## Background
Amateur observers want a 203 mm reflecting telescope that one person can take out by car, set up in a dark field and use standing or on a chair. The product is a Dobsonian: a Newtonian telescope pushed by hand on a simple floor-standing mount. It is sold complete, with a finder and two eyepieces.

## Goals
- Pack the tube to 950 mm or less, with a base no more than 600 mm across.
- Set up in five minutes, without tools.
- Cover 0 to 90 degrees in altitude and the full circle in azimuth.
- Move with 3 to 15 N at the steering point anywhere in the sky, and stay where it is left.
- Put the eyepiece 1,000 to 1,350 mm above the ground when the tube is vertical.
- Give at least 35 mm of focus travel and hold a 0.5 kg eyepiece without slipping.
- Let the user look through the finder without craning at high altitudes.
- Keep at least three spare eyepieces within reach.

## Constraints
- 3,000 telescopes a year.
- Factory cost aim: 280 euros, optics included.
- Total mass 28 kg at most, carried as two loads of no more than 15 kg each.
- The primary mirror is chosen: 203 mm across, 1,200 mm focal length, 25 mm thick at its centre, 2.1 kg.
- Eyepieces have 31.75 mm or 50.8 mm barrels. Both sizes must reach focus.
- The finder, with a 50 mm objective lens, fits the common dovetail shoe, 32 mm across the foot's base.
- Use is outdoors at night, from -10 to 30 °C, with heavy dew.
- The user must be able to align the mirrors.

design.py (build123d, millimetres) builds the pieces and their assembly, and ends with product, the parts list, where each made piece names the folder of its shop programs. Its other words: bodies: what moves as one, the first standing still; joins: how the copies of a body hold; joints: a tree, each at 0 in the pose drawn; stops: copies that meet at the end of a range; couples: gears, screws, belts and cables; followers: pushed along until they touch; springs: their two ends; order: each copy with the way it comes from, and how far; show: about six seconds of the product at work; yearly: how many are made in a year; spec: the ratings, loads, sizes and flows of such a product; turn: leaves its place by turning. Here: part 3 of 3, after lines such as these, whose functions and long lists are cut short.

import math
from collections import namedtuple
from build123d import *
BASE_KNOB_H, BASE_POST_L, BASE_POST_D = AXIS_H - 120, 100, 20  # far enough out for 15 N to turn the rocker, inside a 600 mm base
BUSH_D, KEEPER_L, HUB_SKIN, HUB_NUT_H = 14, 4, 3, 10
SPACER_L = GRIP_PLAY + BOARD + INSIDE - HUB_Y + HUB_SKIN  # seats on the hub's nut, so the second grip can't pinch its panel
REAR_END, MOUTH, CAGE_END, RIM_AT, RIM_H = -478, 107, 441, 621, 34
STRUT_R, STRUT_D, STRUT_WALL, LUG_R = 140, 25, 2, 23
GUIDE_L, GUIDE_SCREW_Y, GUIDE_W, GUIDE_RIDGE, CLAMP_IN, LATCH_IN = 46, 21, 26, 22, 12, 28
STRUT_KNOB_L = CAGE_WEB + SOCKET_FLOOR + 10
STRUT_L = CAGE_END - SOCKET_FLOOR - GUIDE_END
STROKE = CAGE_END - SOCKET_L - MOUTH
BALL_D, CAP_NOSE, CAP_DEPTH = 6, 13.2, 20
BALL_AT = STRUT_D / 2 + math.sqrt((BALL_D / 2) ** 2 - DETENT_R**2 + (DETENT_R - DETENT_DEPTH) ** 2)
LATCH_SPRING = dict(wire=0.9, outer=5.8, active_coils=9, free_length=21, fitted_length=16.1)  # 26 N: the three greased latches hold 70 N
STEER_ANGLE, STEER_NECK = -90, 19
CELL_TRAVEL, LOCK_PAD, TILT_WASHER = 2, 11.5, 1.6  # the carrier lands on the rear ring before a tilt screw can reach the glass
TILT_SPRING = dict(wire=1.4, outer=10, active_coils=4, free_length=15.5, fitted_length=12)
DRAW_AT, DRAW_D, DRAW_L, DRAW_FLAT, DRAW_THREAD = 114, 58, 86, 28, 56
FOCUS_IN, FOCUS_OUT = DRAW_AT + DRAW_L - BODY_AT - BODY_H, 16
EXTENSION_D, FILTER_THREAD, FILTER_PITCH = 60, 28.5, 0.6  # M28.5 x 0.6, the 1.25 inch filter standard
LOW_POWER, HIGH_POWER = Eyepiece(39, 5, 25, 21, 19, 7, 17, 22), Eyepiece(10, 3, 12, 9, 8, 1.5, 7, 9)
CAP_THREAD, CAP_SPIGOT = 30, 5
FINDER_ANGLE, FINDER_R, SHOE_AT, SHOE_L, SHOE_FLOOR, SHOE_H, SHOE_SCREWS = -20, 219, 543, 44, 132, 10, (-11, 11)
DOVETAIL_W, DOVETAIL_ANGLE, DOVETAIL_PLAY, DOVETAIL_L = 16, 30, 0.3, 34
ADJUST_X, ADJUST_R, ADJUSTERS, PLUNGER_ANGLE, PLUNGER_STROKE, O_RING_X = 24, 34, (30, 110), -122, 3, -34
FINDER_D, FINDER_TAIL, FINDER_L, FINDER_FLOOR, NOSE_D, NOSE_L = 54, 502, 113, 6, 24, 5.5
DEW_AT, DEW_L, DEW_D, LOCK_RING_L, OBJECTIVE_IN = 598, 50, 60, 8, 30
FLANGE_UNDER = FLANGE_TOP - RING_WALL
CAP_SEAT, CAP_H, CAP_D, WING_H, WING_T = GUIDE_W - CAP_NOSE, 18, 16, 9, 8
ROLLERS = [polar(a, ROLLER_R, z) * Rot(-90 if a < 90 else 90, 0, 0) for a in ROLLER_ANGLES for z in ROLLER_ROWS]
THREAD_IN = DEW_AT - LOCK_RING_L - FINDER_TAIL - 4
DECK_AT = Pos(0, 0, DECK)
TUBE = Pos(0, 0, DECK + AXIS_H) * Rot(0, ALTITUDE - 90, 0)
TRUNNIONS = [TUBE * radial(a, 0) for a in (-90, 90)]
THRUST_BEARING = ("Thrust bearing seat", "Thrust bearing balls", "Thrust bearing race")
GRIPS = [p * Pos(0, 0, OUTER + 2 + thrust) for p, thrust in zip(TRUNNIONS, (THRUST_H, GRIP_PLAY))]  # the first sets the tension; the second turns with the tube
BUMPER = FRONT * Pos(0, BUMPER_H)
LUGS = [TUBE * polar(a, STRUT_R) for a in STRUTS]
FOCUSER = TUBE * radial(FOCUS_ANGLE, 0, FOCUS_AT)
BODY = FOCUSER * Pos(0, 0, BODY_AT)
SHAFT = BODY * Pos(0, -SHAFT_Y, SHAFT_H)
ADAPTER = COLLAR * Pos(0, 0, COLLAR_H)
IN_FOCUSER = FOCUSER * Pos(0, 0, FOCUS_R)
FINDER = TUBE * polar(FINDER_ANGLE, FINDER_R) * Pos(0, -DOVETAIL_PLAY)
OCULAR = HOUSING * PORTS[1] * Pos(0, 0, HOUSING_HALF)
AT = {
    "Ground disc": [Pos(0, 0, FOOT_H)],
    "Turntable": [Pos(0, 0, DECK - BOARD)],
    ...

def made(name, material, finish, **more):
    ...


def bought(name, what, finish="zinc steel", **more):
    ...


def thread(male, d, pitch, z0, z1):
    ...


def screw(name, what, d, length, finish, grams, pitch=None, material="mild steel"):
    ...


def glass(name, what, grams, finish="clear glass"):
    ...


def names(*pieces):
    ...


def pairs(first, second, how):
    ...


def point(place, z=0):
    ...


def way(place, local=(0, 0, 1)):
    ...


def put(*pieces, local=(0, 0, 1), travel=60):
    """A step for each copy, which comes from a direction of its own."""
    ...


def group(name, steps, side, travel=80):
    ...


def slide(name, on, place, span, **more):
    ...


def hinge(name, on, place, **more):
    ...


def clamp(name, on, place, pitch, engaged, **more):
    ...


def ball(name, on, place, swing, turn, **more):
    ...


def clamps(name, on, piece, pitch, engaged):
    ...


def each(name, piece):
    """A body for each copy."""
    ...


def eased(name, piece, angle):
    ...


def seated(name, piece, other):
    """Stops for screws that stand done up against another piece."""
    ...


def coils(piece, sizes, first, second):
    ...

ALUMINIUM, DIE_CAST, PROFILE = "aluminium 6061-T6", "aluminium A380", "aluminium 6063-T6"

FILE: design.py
WHITE, BLACK, BRIGHT, PLASTIC, DARK = "#f2f2f5 paint", "#141414 anodised", "aluminium", "black plastic", "blackened steel"
MELAMINE = "#f2f2f5 melamine plastic"
BEHIND = (0, 0, -1)
THREE = (1, 2, 3)
ALTITUDE_RANGE = [-54, 60.7]
LOOSE = eased("clamp", "Clamp screw", 180)
FILTER_SEAT = thread(False, FILTER_THREAD, FILTER_PITCH, -22, -17.5)

base_steps = [  # the edge banding is wrapped on from the roll, not slid on
    *put("Ground disc"), put("Disc edging")[0], *put("Azimuth pad", "Pad screw", "Pivot sleeve"), *put("Foot", local=BEHIND), *put("Foot screw"),
    *group("rocker", [
        *put("Front panel"), *put("Front edging", local=(0, 1, 0)),
        *[step for i, y in enumerate((-1, 1)) for step in group(f"side {i + 1}", [put("Side panel")[i], put("Side edging")[i]], [0, y, 0])], *put("Panel screw"),
        *group("turntable", [*put("Turntable"), put("Disc edging")[1]], [0, 0, -1]), *put("Floor screw"),
        *put("Altitude support", "Support nut", "Support screw", "Carry handle", "Handle bolt", "Handle washer", "Handle nut", "Eyepiece tray", "Tray screw", "Base post", "Post screw", "Base knob"),
        {"put": names("Bumper", "Bumper washer"), "from": way(BUMPER, BEHIND), "travel": 30}, *put("Bumper screw")], [0, 0, 1]),
    *put("Pivot washer"), *put("Pivot bolt", travel=70), *put("Pivot nut")]
cell_steps = [
    *put("Mirror carrier", "Cork pad", "Primary mirror", "Mirror clip", "Clip spacer", "Clip cap", "Clip screw"), *put("Cell spring", "Rear ring", local=BEHIND),
    *put("Tilt washer", "Tilt screw", "Cell lock screw")]
spider_steps = [
    *put("Spider hub"), *put("Spider vane", local=BEHIND, travel=8), *put("Vane stud", local=(0, -1, 0), travel=12),
    *put("Vane rivet", travel=8), *put("Holder tilt screw"), *put("Holder spring", "Secondary holder", local=BEHIND), *put("Mirror tape"), *put("Secondary mirror", local=BEHIND), *put("Centre screw")]
focuser_steps = [
    *put("Focuser body", "Roller shim"), *[{"put": [f"Roller inner ring-{i + 1}", f"Roller outer ring-{i + 1}"], "from": way(BODY, BEHIND), "travel": 60} for i in (1, 0, 3, 2)],
    *put("Roller screw"), {"put": ["Pressure block-1"], "from": way(BODY, BEHIND), "travel": 60}, *put("Focus shaft", travel=100), *put("Drawtube", travel=100),
    *put("Stop screw", "Pressure screw", "Focus lock screw", "Focus knob", "Knob grip", "Knob set screw", "Collar")]
cage_steps = [
    *put("Cage shell", "Saddle", "Saddle screw"), *put("Saddle nut", travel=20), *put("Finder shoe"), *put("Shoe plate", local=BEHIND, travel=20), *put("Shoe plate screw", "Shoe stop"),
    *group("spider", spider_steps, way(TUBE), 150), *put("Spider nut"),
    *put("Front rim", "Cage ring", local=BEHIND), *put("Rim screw", "Cage ring screw", "Knob neck", "Steering knob", "Knob warning"), *group("focuser", focuser_steps, way(FOCUSER)),
    *put("Body set screw", travel=12), *put("Strut socket", "Strut", local=BEHIND), *put("Strut knob", travel=35)]
tube_steps = [
    *put("Lower shell"), *put("Strut ring", local=BEHIND), *put("Strut ring screw"), *put("Strut guide", local=BEHIND), *put("Guide screw"),
    *[step for i in (0, 1) for step in group(f"hub {i + 1}", [put("Hub nut")[i], put("Altitude hub")[i], put("Friction pad")[i]], way(TRUNNIONS[i]))],
    *[{"put": [name], "path": [way(place, (0, 0, 30)), way(TUBE, (0, 0, 200))]} for name, place in zip(names("Hub screw"), AT["Hub screw"])],
    *group("cell", cell_steps, way(TUBE, BEHIND), 100), *put("Rear ring screw"), *group("cage", cage_steps, way(TUBE), 120),
    *put("End stop", "Latch ball", "Latch spring", "Latch cap", "Clamp screw", travel=35)]
finder_steps = [
    *put("Finder bracket"), *group("finder tube", [*put("Finder tube"), *put("Finder O-ring", travel=40)], way(TUBE), 120), *put("Finder screw"),
    {"put": names("Finder plunger", "Plunger pin"), "from": way(AT["Finder plunger"][0], BEHIND), "travel": 30}, *put("Lock ring", "Dew cap", "Finder objective"),
    *group("diagonal", [*put("Prism housing"), *put("Prism", "Prism pad", local=BEHIND), *put("Prism cover", "Cover screw")], way(TUBE, BEHIND)),
    *group("finder eyepiece", [*put("Finder eyepiece"), *put("Finder eye lens", "Reticle", local=BEHIND)], way(OCULAR))]


def eyepiece_steps(size):
    return put(f"{size} eyepiece body", f"{size} eyepiece lenses", f"{size} eye cap")


product = {
    "name": "Collapsible 203 mm Dobsonian telescope",
    "yearly": 3000,
    "pieces": {
        **made("Ground disc", "MDF", MELAMINE), **made("Turntable", "MDF", MELAMINE), **made("Side panel", "MDF", MELAMINE), **made("Front panel", "MDF", MELAMINE),
        **made("Foot", "PP", PLASTIC), **made("Azimuth pad", "PTFE", "white plastic"), **made("Pivot sleeve", "acetal (POM)", "white plastic"),
        **made("Altitude support", "acetal (POM)", "white plastic"), **made("Carry handle", "PA6-GF30", PLASTIC), **made("Eyepiece tray", "steel DC01", "black paint"),
        **made("Side grip", "PA6-GF30", PLASTIC), **made("Altitude hub", "PC-ABS", PLASTIC), **made("Friction pad", "felt", "black felt"),
        **made("Threaded washer", "free-cutting steel 11SMnPb30", "zinc steel", threads=[thread(False, 10, 1.5, 0, KEEPER_L)]),
        **made("Grip spacer", "free-cutting steel 11SMnPb30", "zinc steel", threads=[thread(False, 10, 1.5, 0, SPACER_L)]),
        **made("Base post", ALUMINIUM, BLACK, threads=[thread(True, 6, 1, BASE_POST_L + 1.5, BASE_POST_L + 10)]),
        **made("Lower shell", "steel DC01", "#1c1a19 paint", inside="black paint"), **made("Cage shell", "steel DC01", "#1c1a19 paint", inside="black paint"),
        **made("Rear ring", DIE_CAST, WHITE), **made("Strut ring", DIE_CAST, WHITE), **made("Cage ring", DIE_CAST, WHITE), **made("Front rim", DIE_CAST, WHITE, inside="black paint"),
        **made("Mirror carrier", DIE_CAST, "black paint"), **made("Cork pad", "cork", "cork"), "Prism pad": {"folder": "cork_pad", "material": "cork", "finish": "cork"},
        **made("Mirror clip", "rubber EPDM", "black rubber"), **made("Clip cap", "steel DC01", "zinc steel"),
        **made("Cell spring", "stainless steel 304", "stainless steel"), "Holder spring": {"folder": "cell_spring", "material": "stainless steel 304", "finish": "stainless steel"},
        **made("Strut", ALUMINIUM, BLACK, threads=[thread(False, 22, 1, 0, 12), thread(False, 22, 1, STRUT_L - 12, STRUT_L)]),
        **made("Strut guide", PROFILE, BLACK, threads=[{"male": False, "d": 10, "pitch": 1, "from": [0, s * GUIDE_W, -LATCH_IN], "to": [0, s * 12, -LATCH_IN]} for s in (-1, 1)]),
        **made("Latch cap", ALUMINIUM, BLACK, threads=[thread(True, 10, 1, 0, CAP_SEAT - 2)]), **made("Latch spring", "stainless steel 304", "stainless steel"),
        **made("End stop", ALUMINIUM, BLACK, threads=[thread(True, 22, 1, -2, -10)]), **made("Strut knob", ALUMINIUM, BLACK, threads=[thread(True, 22, 1, -2, -STRUT_KNOB_L)]),
        **made("Strut socket", DIE_CAST, "black paint"),
        **made("Knob neck", ALUMINIUM, BLACK, threads=[thread(True, 6, 1, -1.5, -7), thread(True, 6, 1, STEER_NECK + 1.5, STEER_NECK + 10)]),
        **made("Spider hub", PROFILE, BRIGHT), **made("Spider vane", "stainless spring steel 301", "black paint"), **made("Vane stud", "free-cutting steel 11SMnPb30", "#1a1a1a zinc plate", threads=[thread(True, 4, 0.7, 9.3, 18)]),
        **made("Spider nut", ALUMINIUM, BRIGHT, threads=[thread(False, 4, 0.7, -9, 1)]), **made("Secondary holder", ALUMINIUM, BLACK),
        **made("Saddle", DIE_CAST, WHITE), **made("Focuser body", DIE_CAST, WHITE),
        **made("Drawtube", ALUMINIUM, BRIGHT, inside="black paint", threads=[thread(True, DRAW_THREAD, 1, DRAW_L + 1.5, DRAW_L + 6)]), **made("Pressure block", "acetal (POM)", "white plastic"),

        **made("Focus shaft", "stainless steel 420", "stainless steel"), **made("Focus knob", ALUMINIUM, BRIGHT), **made("Knob grip", "rubber EPDM", "black rubber"),
        **made("Collar", ALUMINIUM, BLACK, threads=[thread(False, DRAW_THREAD, 1, 0, 5.5)]), **made("Eyepiece adapter", ALUMINIUM, BLACK), **made("Extension tube", ALUMINIUM, BLACK),
        **made("Long eyepiece body", ALUMINIUM, BRIGHT, inside="black paint", threads=[FILTER_SEAT, thread(False, CAP_THREAD, 0.75, LOW_POWER.body - 4.5, LOW_POWER.body)]),
        **made("Short eyepiece body", ALUMINIUM, BRIGHT, inside="black paint", threads=[FILTER_SEAT, thread(False, CAP_THREAD, 0.75, HIGH_POWER.body - 4.5, HIGH_POWER.body)]),
        **made("Long eye cap", ALUMINIUM, BLACK, threads=[thread(True, CAP_THREAD, 0.75, -1.1, -CAP_SPIGOT)]),
        **made("Short eye cap", ALUMINIUM, BLACK, threads=[thread(True, CAP_THREAD, 0.75, -1.1, -CAP_SPIGOT)]),
        **made("Finder shoe", PROFILE, WHITE), **made("Shoe plate", PROFILE, BLACK), **made("Finder bracket", DIE_CAST, WHITE),

        **made("Finder tube", ALUMINIUM, BLACK, threads=[thread(True, FINDER_D, 1, THREAD_IN, FINDER_L), thread(True, NOSE_D, 1, -1.5, -NOSE_L)]),
        **made("Lock ring", ALUMINIUM, BLACK, threads=[thread(False, FINDER_D, 1, 0, LOCK_RING_L)]), **made("Dew cap", ALUMINIUM, BLACK, threads=[thread(False, FINDER_D, 1, 0, OBJECTIVE_IN - 5)]),
        **made("Prism housing", DIE_CAST, "black paint"), **made("Prism cover", "steel DC01", "black paint"),
        **made("Finder eyepiece", ALUMINIUM, BLACK, threads=[thread(True, NOSE_D, 1, -1.5, -NOSE_L)]),
        **{k: v for name, grams in (("Disc edging", 31), ("Side edging", 29), ("Front edging", 6))
           for k, v in bought(name, "ABS edge banding 18 x 1, from the roll", PLASTIC, material="ABS", grams=grams, flexible=True).items()},
        **bought("Foot screw", "TAPPING 4.8x38"), **bought("Hub screw", "TAPPING 4.8x19"), **bought("Pad screw", "WOOD 3x16"), **bought("Tray screw", "TAPPING 3.5x16", DARK),
        **screw("Panel screw", "furniture screw 6 x 50, flat head, 4 mm key", 6, 50, DARK, 10, -2.7),
        **screw("Floor screw", "furniture screw 6 x 50, flat head, 4 mm key", 6, 50, DARK, 10, -2.7),
        **bought("Pivot washer", "large or penny washer ISO7093 M10, 30 x 2.5, zinc steel", material="mild steel", grams=12),
        **bought("Pivot bolt", "ISO4017 M10x60"), **bought("Pivot nut", "ISO7040 M10"), **bought("Support screw", "ISO7045 M6x30"), **bought("Support nut", "ISO4032 M6"),
        **bought("Handle bolt", "ISO4762 M8x50", DARK), **bought("Handle washer", "ISO7089 M8"), **bought("Handle nut", "ISO4032 M8"),
        **bought("Grip bolt", "ISO4017 M10x45"), **bought("Grip washer", "ISO7089 M10"),
        **bought("Hub nut", "flange nut M10, smooth, class 8, zinc plated, DIN 6923", material="steel, class 8", grams=13, threads=[thread(False, 10, 1.5, 0, HUB_NUT_H)]),
        **bought("Bumper", "rubber foot 25 x 20, screw hole M5, 14 kg", "black rubber", material="rubber", grams=8.7),
        **bought("Bumper washer", "rubber foot 25 x 20, screw hole M5, 14 kg", material="zinc steel", grams=0.8), **bought("Bumper screw", "TAPPING 4.8x19"),
        **bought("Clip spacer", "aluminium round spacer M3 x 10, plain, outside 6", BRIGHT, material="aluminium", grams=0.55), **bought("Tilt washer", "ISO7089 M6"),
        **bought("Mirror tape", "double-sided acrylic foam tape, disc 30 x 1.1", "grey foam", material="foam", grams=0.6),
        **{k: v for part, grams in zip(THRUST_BEARING, (7.4, 5, 7.6))
           for k, v in bought(part, "thrust ball bearing 51100, 10 x 24 x 9", "ground steel", material="bearing steel 100Cr6", grams=grams).items()},
        **bought("Rear ring screw", "ISO7045 M4x5", DARK), **bought("Strut ring screw", "ISO7045 M4x5", DARK), **bought("Cage ring screw", "ISO7045 M4x5", DARK),
        **bought("Rim screw", "ISO7045 M4x5", DARK), **bought("Clip screw", "ISO7045 M3x16", DARK), **bought("Guide screw", "ISO4762 M5x20", DARK),
        **screw("Tilt screw", "knurled thumb screw M6 x 25, low, head 24 x 5", 6, 25, "stainless steel", 22, material="stainless steel 303"),
        **screw("Cell lock screw", "knurled thumb screw M6 x 16, low, head 16 x 4", 6, 16, "stainless steel", 9, material="stainless steel 303"),
        **screw("Clamp screw", "tommy screw M6 x 12 with ball-ended bar", 6, 12, "chrome", 12), **bought("Latch ball", "BALL 6"),  # ball and spring are packed with grease
        **bought("Steering knob", "ball knob 32 mm, M6, black", "polished black plastic", material="phenolic plastic", grams=23.1, threads=[thread(False, 6, 1, 0, 12)]),
        **bought("Base knob", "ball knob 32 mm, M6, black", "polished black plastic", material="phenolic plastic", grams=23.1, threads=[thread(False, 6, 1, 0, 12)]),
        **bought("Post screw", "ISO7045 M6x30"),
        **bought("Knob warning", "printed polyester label 40 x 28, yellow: do not push sideways above 55 degrees", "#f2c318 plastic", material="polyester", grams=0.3, flexible=True),
        **bought("Vane rivet", "RIVET 2.5x4.5", DARK), **bought("Centre screw", "ISO7045 M6x45", DARK), **bought("Holder tilt screw", "ISO4026 M4x25", DARK),
        **bought("Saddle screw", "ISO10642 M4x10"), **bought("Saddle nut", "ISO4032 M4", DARK), **bought("Shoe plate screw", "ISO10642 M4x20"), **bought("Shoe stop", "ISO2338 3x12"),
        **screw("Body set screw", "set screw with cone point M4 x 8, 2 mm key", 4, 8, DARK, 0.5), **bought("Pressure screw", "ISO4026 M4x6", DARK),
        **bought("Roller screw", "ISO4762 M3x10", DARK), **bought("Roller shim", "shim ring DIN 988, 3 x 6 x 1", "stainless steel", material="stainless steel 304", grams=0.2),
        **{k: v for part, grams in (("Roller inner ring", 0.2), ("Roller outer ring", 0.6))
           for k, v in bought(part, "ball bearing 693ZZ, 3 x 8 x 4", "ground steel", material="bearing steel 100Cr6", grams=grams).items()},
        **bought("Knob set screw", "ISO4026 M3x4", DARK), **bought("Stop screw", "ISO4762 M3x4", DARK), **bought("Cover screw", "ISO7045 M3x6", DARK),
        **screw("Focus lock screw", "knurled thumb screw M4 x 20, head 10 x 7", 4, 20, "chrome", 6), **screw("Collar screw", "knurled thumb screw M4 x 12, head 7 x 7", 4, 12, "chrome", 3),
        **screw("Shoe screw", "knurled thumb screw M4 x 12, head 10 x 7", 4, 12, "chrome", 5), **screw("Adapter screw", "knurled thumb screw M4 x 6, head 7 x 7", 4, 6, "chrome", 3),
        **screw("Extension screw", "knurled thumb screw M4 x 6, head 7 x 7", 4, 6, "chrome", 3),
        **screw("Finder screw", "nylon thumb screw M4 x 16, head 10 x 3.5", 4, 16, PLASTIC, 0.5, material="PA6"),
        **bought("Finder plunger", "spring plunger M8 x 22, pin, socket, steel, 10 to 38 N", "chrome", material="mild steel", grams=5.4, threads=[thread(True, 8, 1.25, -22, 0)]),
        **bought("Plunger pin", "spring plunger M8 x 22, pin, socket, steel, 10 to 38 N", "hardened steel", material="hardened steel", grams=0.5),
        **bought("Finder O-ring", "ORING 52x3", "black rubber"),
        **glass("Primary mirror", "parabolic mirror 203 mm, f 1200 mm, aluminised glass", 2110, "chrome"),
        **glass("Secondary mirror", "elliptical flat mirror, minor axis 47 mm, aluminised glass", 49, "chrome"),
        **glass("Long eyepiece lenses", "Ploessl lens set, two doublets 25 mm, f 25 mm", 28), **glass("Short eyepiece lenses", "Ploessl lens set, two doublets 12 mm, f 10 mm", 4),
        **glass("Finder objective", "achromatic doublet 50 mm, f 175 mm", 60), **glass("Prism", "right-angle roof prism 32 x 26", 32),
        **glass("Reticle", "crosshair reticle 18 x 2", 1.3), **glass("Finder eye lens", "Kellner lens set 15 mm, f 20 mm", 5),
    },
    "bodies": {
        "ground": names("Ground disc", "Foot", "Foot screw", "Azimuth pad", "Pad screw", "Pivot sleeve", "Pivot washer", "Pivot bolt", "Pivot nut") + ["Disc edging-1"],
        "azimuth": ["Disc edging-2"] + names(
            "Turntable", "Side panel", "Side edging", "Front panel", "Front edging", "Panel screw", "Floor screw", "Altitude support", "Support screw", "Support nut", "Carry handle",
            "Handle bolt", "Handle washer", "Handle nut", "Bumper", "Bumper washer", "Bumper screw", "Eyepiece tray", "Tray screw", "Base post", "Post screw", "Base knob", "Short eyepiece body", "Short eyepiece lenses",
            "Short eye cap", "Extension tube"),
        **each("extension clamp", "Extension screw"),
        "altitude": names(
            "Lower shell", "Altitude hub", "Hub nut", "Friction pad", "Hub screw", "Rear ring", "Rear ring screw", "Strut ring", "Strut ring screw", "Cell spring", "Tilt washer",
            "Strut guide", "Guide screw", "Latch spring", "Latch cap"),
        "tension": ["Side grip-1", "Grip bolt-1", "Grip washer-1"] + names("Thrust bearing race", "Thrust bearing balls", "Threaded washer"),
        "thrust seat": names("Thrust bearing seat"),
        "second grip": ["Side grip-2", "Grip bolt-2", "Grip washer-2", "Grip spacer-1"],
        "primary": names("Mirror carrier", "Cork pad", "Primary mirror", "Mirror clip", "Clip spacer", "Clip cap", "Clip screw"),
        **each("primary screw", "Tilt screw"), **each("primary lock", "Cell lock screw"), **each("clamp", "Clamp screw"), **each("latch", "Latch ball"),
        "cage": names(
            "Cage shell", "Strut", "End stop", "Strut socket", "Strut knob", "Cage ring", "Front rim", "Cage ring screw", "Rim screw", "Knob neck", "Steering knob", "Knob warning", "Spider hub", "Spider vane",
            "Vane stud", "Vane rivet", "Spider nut", "Holder spring", "Saddle", "Saddle screw", "Saddle nut", "Focuser body", "Body set screw", "Roller shim", "Roller screw",
            "Roller inner ring", "Pressure block", "Pressure screw", "Finder shoe", "Shoe plate", "Shoe plate screw", "Shoe stop"),
        "secondary": names("Secondary holder", "Mirror tape", "Secondary mirror"),
        "centre screw": names("Centre screw"), **each("secondary screw", "Holder tilt screw"),
        "focus": names("Drawtube", "Stop screw", "Collar"),
        "focus knobs": names("Focus shaft", "Focus knob", "Knob grip", "Knob set screw"),
        "focus lock": names("Focus lock screw"), **each("roller", "Roller outer ring"),
        "adapter": names("Eyepiece adapter"), **each("adapter clamp", "Collar screw"),
        "eyepiece": names("Long eyepiece body", "Long eyepiece lenses", "Long eye cap"), **each("eyepiece clamp", "Adapter screw"),
        "finder": names("Finder bracket", "Finder plunger", "Finder O-ring"),
        "shoe clamp": names("Shoe screw"), "plunger": names("Plunger pin"), **each("finder screw", "Finder screw"),
        "finder aim": names("Finder tube", "Prism housing", "Prism", "Prism pad", "Prism cover", "Cover screw", "Finder eyepiece", "Reticle", "Finder eye lens"),
        "finder focus": names("Dew cap", "Finder objective"),
        "finder lock": names("Lock ring"),
    },
    # The clip, roller, pressure, knob and stop screws and the finder's plunger are set with thread lock, which is not listed
    "joins": [
        ["Disc edging-1", "Ground disc-1", "glue"], ["Disc edging-2", "Turntable-1", "glue"], *pairs("Side edging", "Side panel", "glue"), *pairs("Front edging", "Front panel", "glue"),
        *pairs("Pivot sleeve", "Ground disc", "press"), *pairs("Side grip", "Grip bolt", "overmould"), *pairs("Altitude hub", "Hub nut", "overmould"),
        *pairs("Friction pad", "Altitude hub", "glue"), *pairs("Cork pad", "Mirror carrier", "glue"),
        *pairs("Mirror tape", "Secondary holder", "glue"), *pairs("Secondary mirror", "Mirror tape", "glue"), *pairs("Shoe stop", "Finder shoe", "press"),
        ["Threaded washer-1", "Grip bolt-1", "glue"],  # thread lock, with the bearing left free to float
        *pairs("Knob grip", "Focus knob", "press"),  # the rubber ring is stretched over the knob
        *pairs("Finder objective", "Dew cap", "glue"), *pairs("Reticle", "Finder eyepiece", "glue"), *pairs("Finder eye lens", "Finder eyepiece", "glue"),
        *pairs("Prism pad", "Prism cover", "glue"), *pairs("Knob warning", "Cage shell", "glue"), *pairs("Short eyepiece body", "Eyepiece tray", "rests"), *pairs("Extension tube", "Turntable", "rests"),
    ],
    "joints": [
        hinge("azimuth", "ground", DECK_AT, holds_by=["Turntable-1", "Azimuth pad-1"]),
        hinge("altitude", "azimuth", TRUNNIONS[1], range=ALTITUDE_RANGE, holds_by=["Friction pad-1", "Side panel-1"]),
        clamp("tension", "altitude", GRIPS[0], 1.5, 8.5), hinge("thrust seat", "tension", AT["Thrust bearing seat"][0]), clamp("second grip", "altitude", GRIPS[1], 1.5, 17),
        *clamps("primary lock", "altitude", "Cell lock screw", 1, 14),
        slide("primary", "altitude", TUBE * Pos(0, 0, REAR_END + FLANGE_UNDER), {"slide": [-CELL_TRAVEL, CELL_TRAVEL], "turn": [-0.7, 0.7]}, type="turn-slide", about=way(TUBE, (0, 1, 0)),
              holds_by=["Cell lock screw-1", "Mirror carrier-1"], after={**eased("primary lock", "Cell lock screw", 900), **eased("primary screw", "Tilt screw", 360 * CELL_TRAVEL)}),
        *clamps("primary screw", "primary", "Tilt screw", 1, 8),
        *clamps("clamp", "altitude", "Clamp screw", 1, 10),
        slide("cage", "altitude", LUGS[0], [-STROKE, 0], after=LOOSE, holds_by=["Clamp screw-1", "Strut-1"]),
        *[slide(f"latch {i}", "altitude", place, [0, (STRUT_D + BALL_D) / 2 - BALL_AT + 0.1]) for i, place in zip(THREE, AT["Latch ball"])],
        *clamps("secondary screw", "cage", "Holder tilt screw", 0.7, 40.5),
        ball("secondary", "cage", AT["Centre screw"][0], 1, 15, holds_by=["Holder tilt screw-1", "Secondary holder-1"], after={"centre screw": 180, **eased("secondary screw", "Holder tilt screw", 180)}),
        clamp("centre screw", "secondary", AT["Centre screw"][0], 1, 10),
        clamp("focus lock", "cage", AT["Focus lock screw"][0], 0.7, 14.7),
        # The drawtube moves 12.6 mm a turn; at its stops the shaft slips and the knobs turn on, so they have no range
        hinge("focus knobs", "cage", SHAFT * Rot(0, 90, 0), after={"focus lock": 180}, holds_by=["Pressure block-1", "Focus shaft-1"]),
        slide("focus", "cage", FOCUSER, [-FOCUS_IN, FOCUS_OUT], holds_by=["Focus lock screw-1", "Drawtube-1"]),
        *clamps("adapter clamp", "focus", "Collar screw", 0.7, 9.6),
        slide("adapter", "focus", ADAPTER, [0, 20], comes_out=True, after=eased("adapter clamp", "Collar screw", 180), holds_by=["Collar screw-1", "Eyepiece adapter-1"]),
        *clamps("eyepiece clamp", "adapter", "Adapter screw", 0.7, 4.2), *clamps("extension clamp", "azimuth", "Extension screw", 0.7, 4.6),
        slide("eyepiece", "adapter", IN_FOCUSER, [0, 25], comes_out=True, after=eased("eyepiece clamp", "Adapter screw", 180), holds_by=["Adapter screw-1", "Long eyepiece body-1"]),
        *[hinge(f"roller {i + 1}", "cage", BODY * place) for i, place in enumerate(ROLLERS)],
        clamp("shoe clamp", "cage", AT["Shoe screw"][0], 0.7, 6.5),
        slide("finder", "cage", FINDER * Pos(0, 0, SHOE_AT), [0, (SHOE_L + DOVETAIL_L) / 2], comes_out=True, after={"shoe clamp": 360}, holds_by=["Shoe screw-1", "Finder bracket-1"]),
        *clamps("finder screw", "finder", "Finder screw", 0.7, 7),
        ball("finder aim", "finder", AT["Finder O-ring"][0], 1, 10, holds_by=["Finder screw-1", "Finder tube-1"], after=eased("finder screw", "Finder screw", 720)),
        slide("plunger", "finder", AT["Plunger pin"][0], [-PLUNGER_STROKE / 2, PLUNGER_STROKE / 2]),
        hinge("finder lock", "finder aim", AT["Lock ring"][0], type="screw", pitch=1, range=[-1080, 0]),
        clamp("finder focus", "finder aim", AT["Dew cap"][0], 1, 17, after={"finder lock": -180}, holds_by=["Lock ring-1", "Dew cap-1"]),
    ],
    "stops": [
        {"joint": "altitude", "at": ALTITUDE_RANGE[0], "between": ["Strut-2", "Front edging-1"]}, {"joint": "altitude", "at": ALTITUDE_RANGE[1], "between": ["Rear ring-1", "Bumper-1"]},
        {"joint": "cage", "at": 0, "between": ["End stop-1", "Strut guide-1"]}, {"joint": "cage", "at": -STROKE, "between": ["Strut socket-1", "Strut ring-1"]},
        {"joint": "focus", "at": -FOCUS_IN, "between": ["Collar-1", "Focuser body-1"]}, {"joint": "focus", "at": FOCUS_OUT, "between": ["Stop screw-1", "Pressure block-1"]},
        *seated("clamp", "Clamp screw", "Strut"), {"joint": "focus lock", "at": 0, "between": ["Focus lock screw-1", "Drawtube-1"]},
        {"joint": "tension", "at": 0, "between": ["Thrust bearing seat-1", "Side panel-1"]}, {"joint": "second grip", "at": 0, "between": ["Grip spacer-1", "Hub nut-2"]},
        {"joint": "primary.slide", "at": -CELL_TRAVEL, "between": ["Mirror carrier-1", "Rear ring-1"]},
        *seated("primary screw", "Tilt screw", "Tilt washer"), *seated("primary lock", "Cell lock screw", "Mirror carrier"),
        *seated("secondary screw", "Holder tilt screw", "Secondary holder"), {"joint": "centre screw", "at": 0, "between": ["Centre screw-1", "Spider hub-1"]},
        {"joint": "eyepiece", "at": 0, "between": ["Long eyepiece body-1", "Eyepiece adapter-1"]}, *seated("eyepiece clamp", "Adapter screw", "Long eyepiece body"),
        {"joint": "adapter", "at": 0, "between": ["Eyepiece adapter-1", "Collar-1"]}, *seated("adapter clamp", "Collar screw", "Eyepiece adapter"),
        {"joint": "finder", "at": 0, "between": ["Finder bracket-1", "Shoe stop-1"]}, {"joint": "shoe clamp", "at": 0, "between": ["Shoe screw-1", "Finder bracket-1"]},
        *seated("finder screw", "Finder screw", "Finder tube"), {"joint": "finder lock", "at": 0, "between": ["Lock ring-1", "Dew cap-1"]},
    ],
    "couples": [
        {"follows": "focus", "drive": "focus knobs", "between": ["Drawtube-1", "Focus shaft-1"], "friction": True},
        *[{"follows": f"roller {i + 1}", "drive": "focus", "between": [name, "Drawtube-1"], "friction": True} for i, name in enumerate(names("Roller outer ring"))],
    ],
    "followers": [{"joint": f"latch {i}", "between": [f"Latch ball-{i}", f"Strut-{i}"], "toward": -1} for i in THREE] + [
        {"joint": "plunger", "between": ["Plunger pin-1", "Finder tube-1"], "toward": 1}],
    "springs": [{"copy": f"Latch spring-{i}", "from": [f"latch {i}", point(place)], "to": ["altitude", point(place, LATCH_SPRING["fitted_length"])]}
                for i, place in zip(THREE, AT["Latch spring"])] + coils("Cell spring", TILT_SPRING, "altitude", "primary") + coils("Holder spring", TILT_SPRING, "secondary", "cage"),
    "spec": {"grams": 22800, "loads": [
        {"on": "Carry handle-1", "newtons": 127, "way": [-1, 0, 0]}, {"on": "Side grip-1", "newtons": 125, "way": [0, 0, 1]}, {"on": "Steering knob-1", "newtons": 15}, {"on": "Base knob-1", "newtons": 15}, {"on": "Collar-1", "newtons": 10}]},
    "order": [
        *base_steps, *group("tube", tube_steps, [0, 0, 1], 400),
        *group("tension grip", [
            put("Grip bolt")[0], put("Side grip")[0], put("Grip washer", local=BEHIND)[0], {"put": names(*THRUST_BEARING), "from": way(GRIPS[0], BEHIND), "travel": 60},
            *put("Threaded washer", local=BEHIND)], way(GRIPS[0])),
        *group("second grip", [put("Grip bolt")[1], put("Side grip")[1], put("Grip washer", local=BEHIND)[1], *put("Grip spacer", local=BEHIND)], way(GRIPS[1])),
        *group("finder", finder_steps, way(TUBE), 60), *put("Shoe screw", travel=15), *put("Eyepiece adapter", "Collar screw", travel=25),
        *group("extension", put("Extension tube", "Extension screw"), [1, 0, 0], 250),
        *group("long eyepiece", eyepiece_steps("Long"), way(FOCUSER)), *put("Adapter screw", travel=15), *group("short eyepiece", eyepiece_steps("Short"), [0, 0, 1], 30),
    ],
    "show": [
        {"move": {"azimuth": 40, "altitude": 45}, "seconds": 1.5}, {"move": {"focus lock": 180, **LOOSE}, "seconds": 0.4}, {"move": {"focus knobs": -560}, "seconds": 1},
        {"move": {"cage": -STROKE}, "seconds": 1.2}, {"move": {"cage": 0, "focus knobs": 0}, "seconds": 1},
        {"move": {"azimuth": 0, "altitude": 0, "focus lock": 0, **{name: 0 for name in LOOSE}}, "seconds": 1.2},
    ],
}
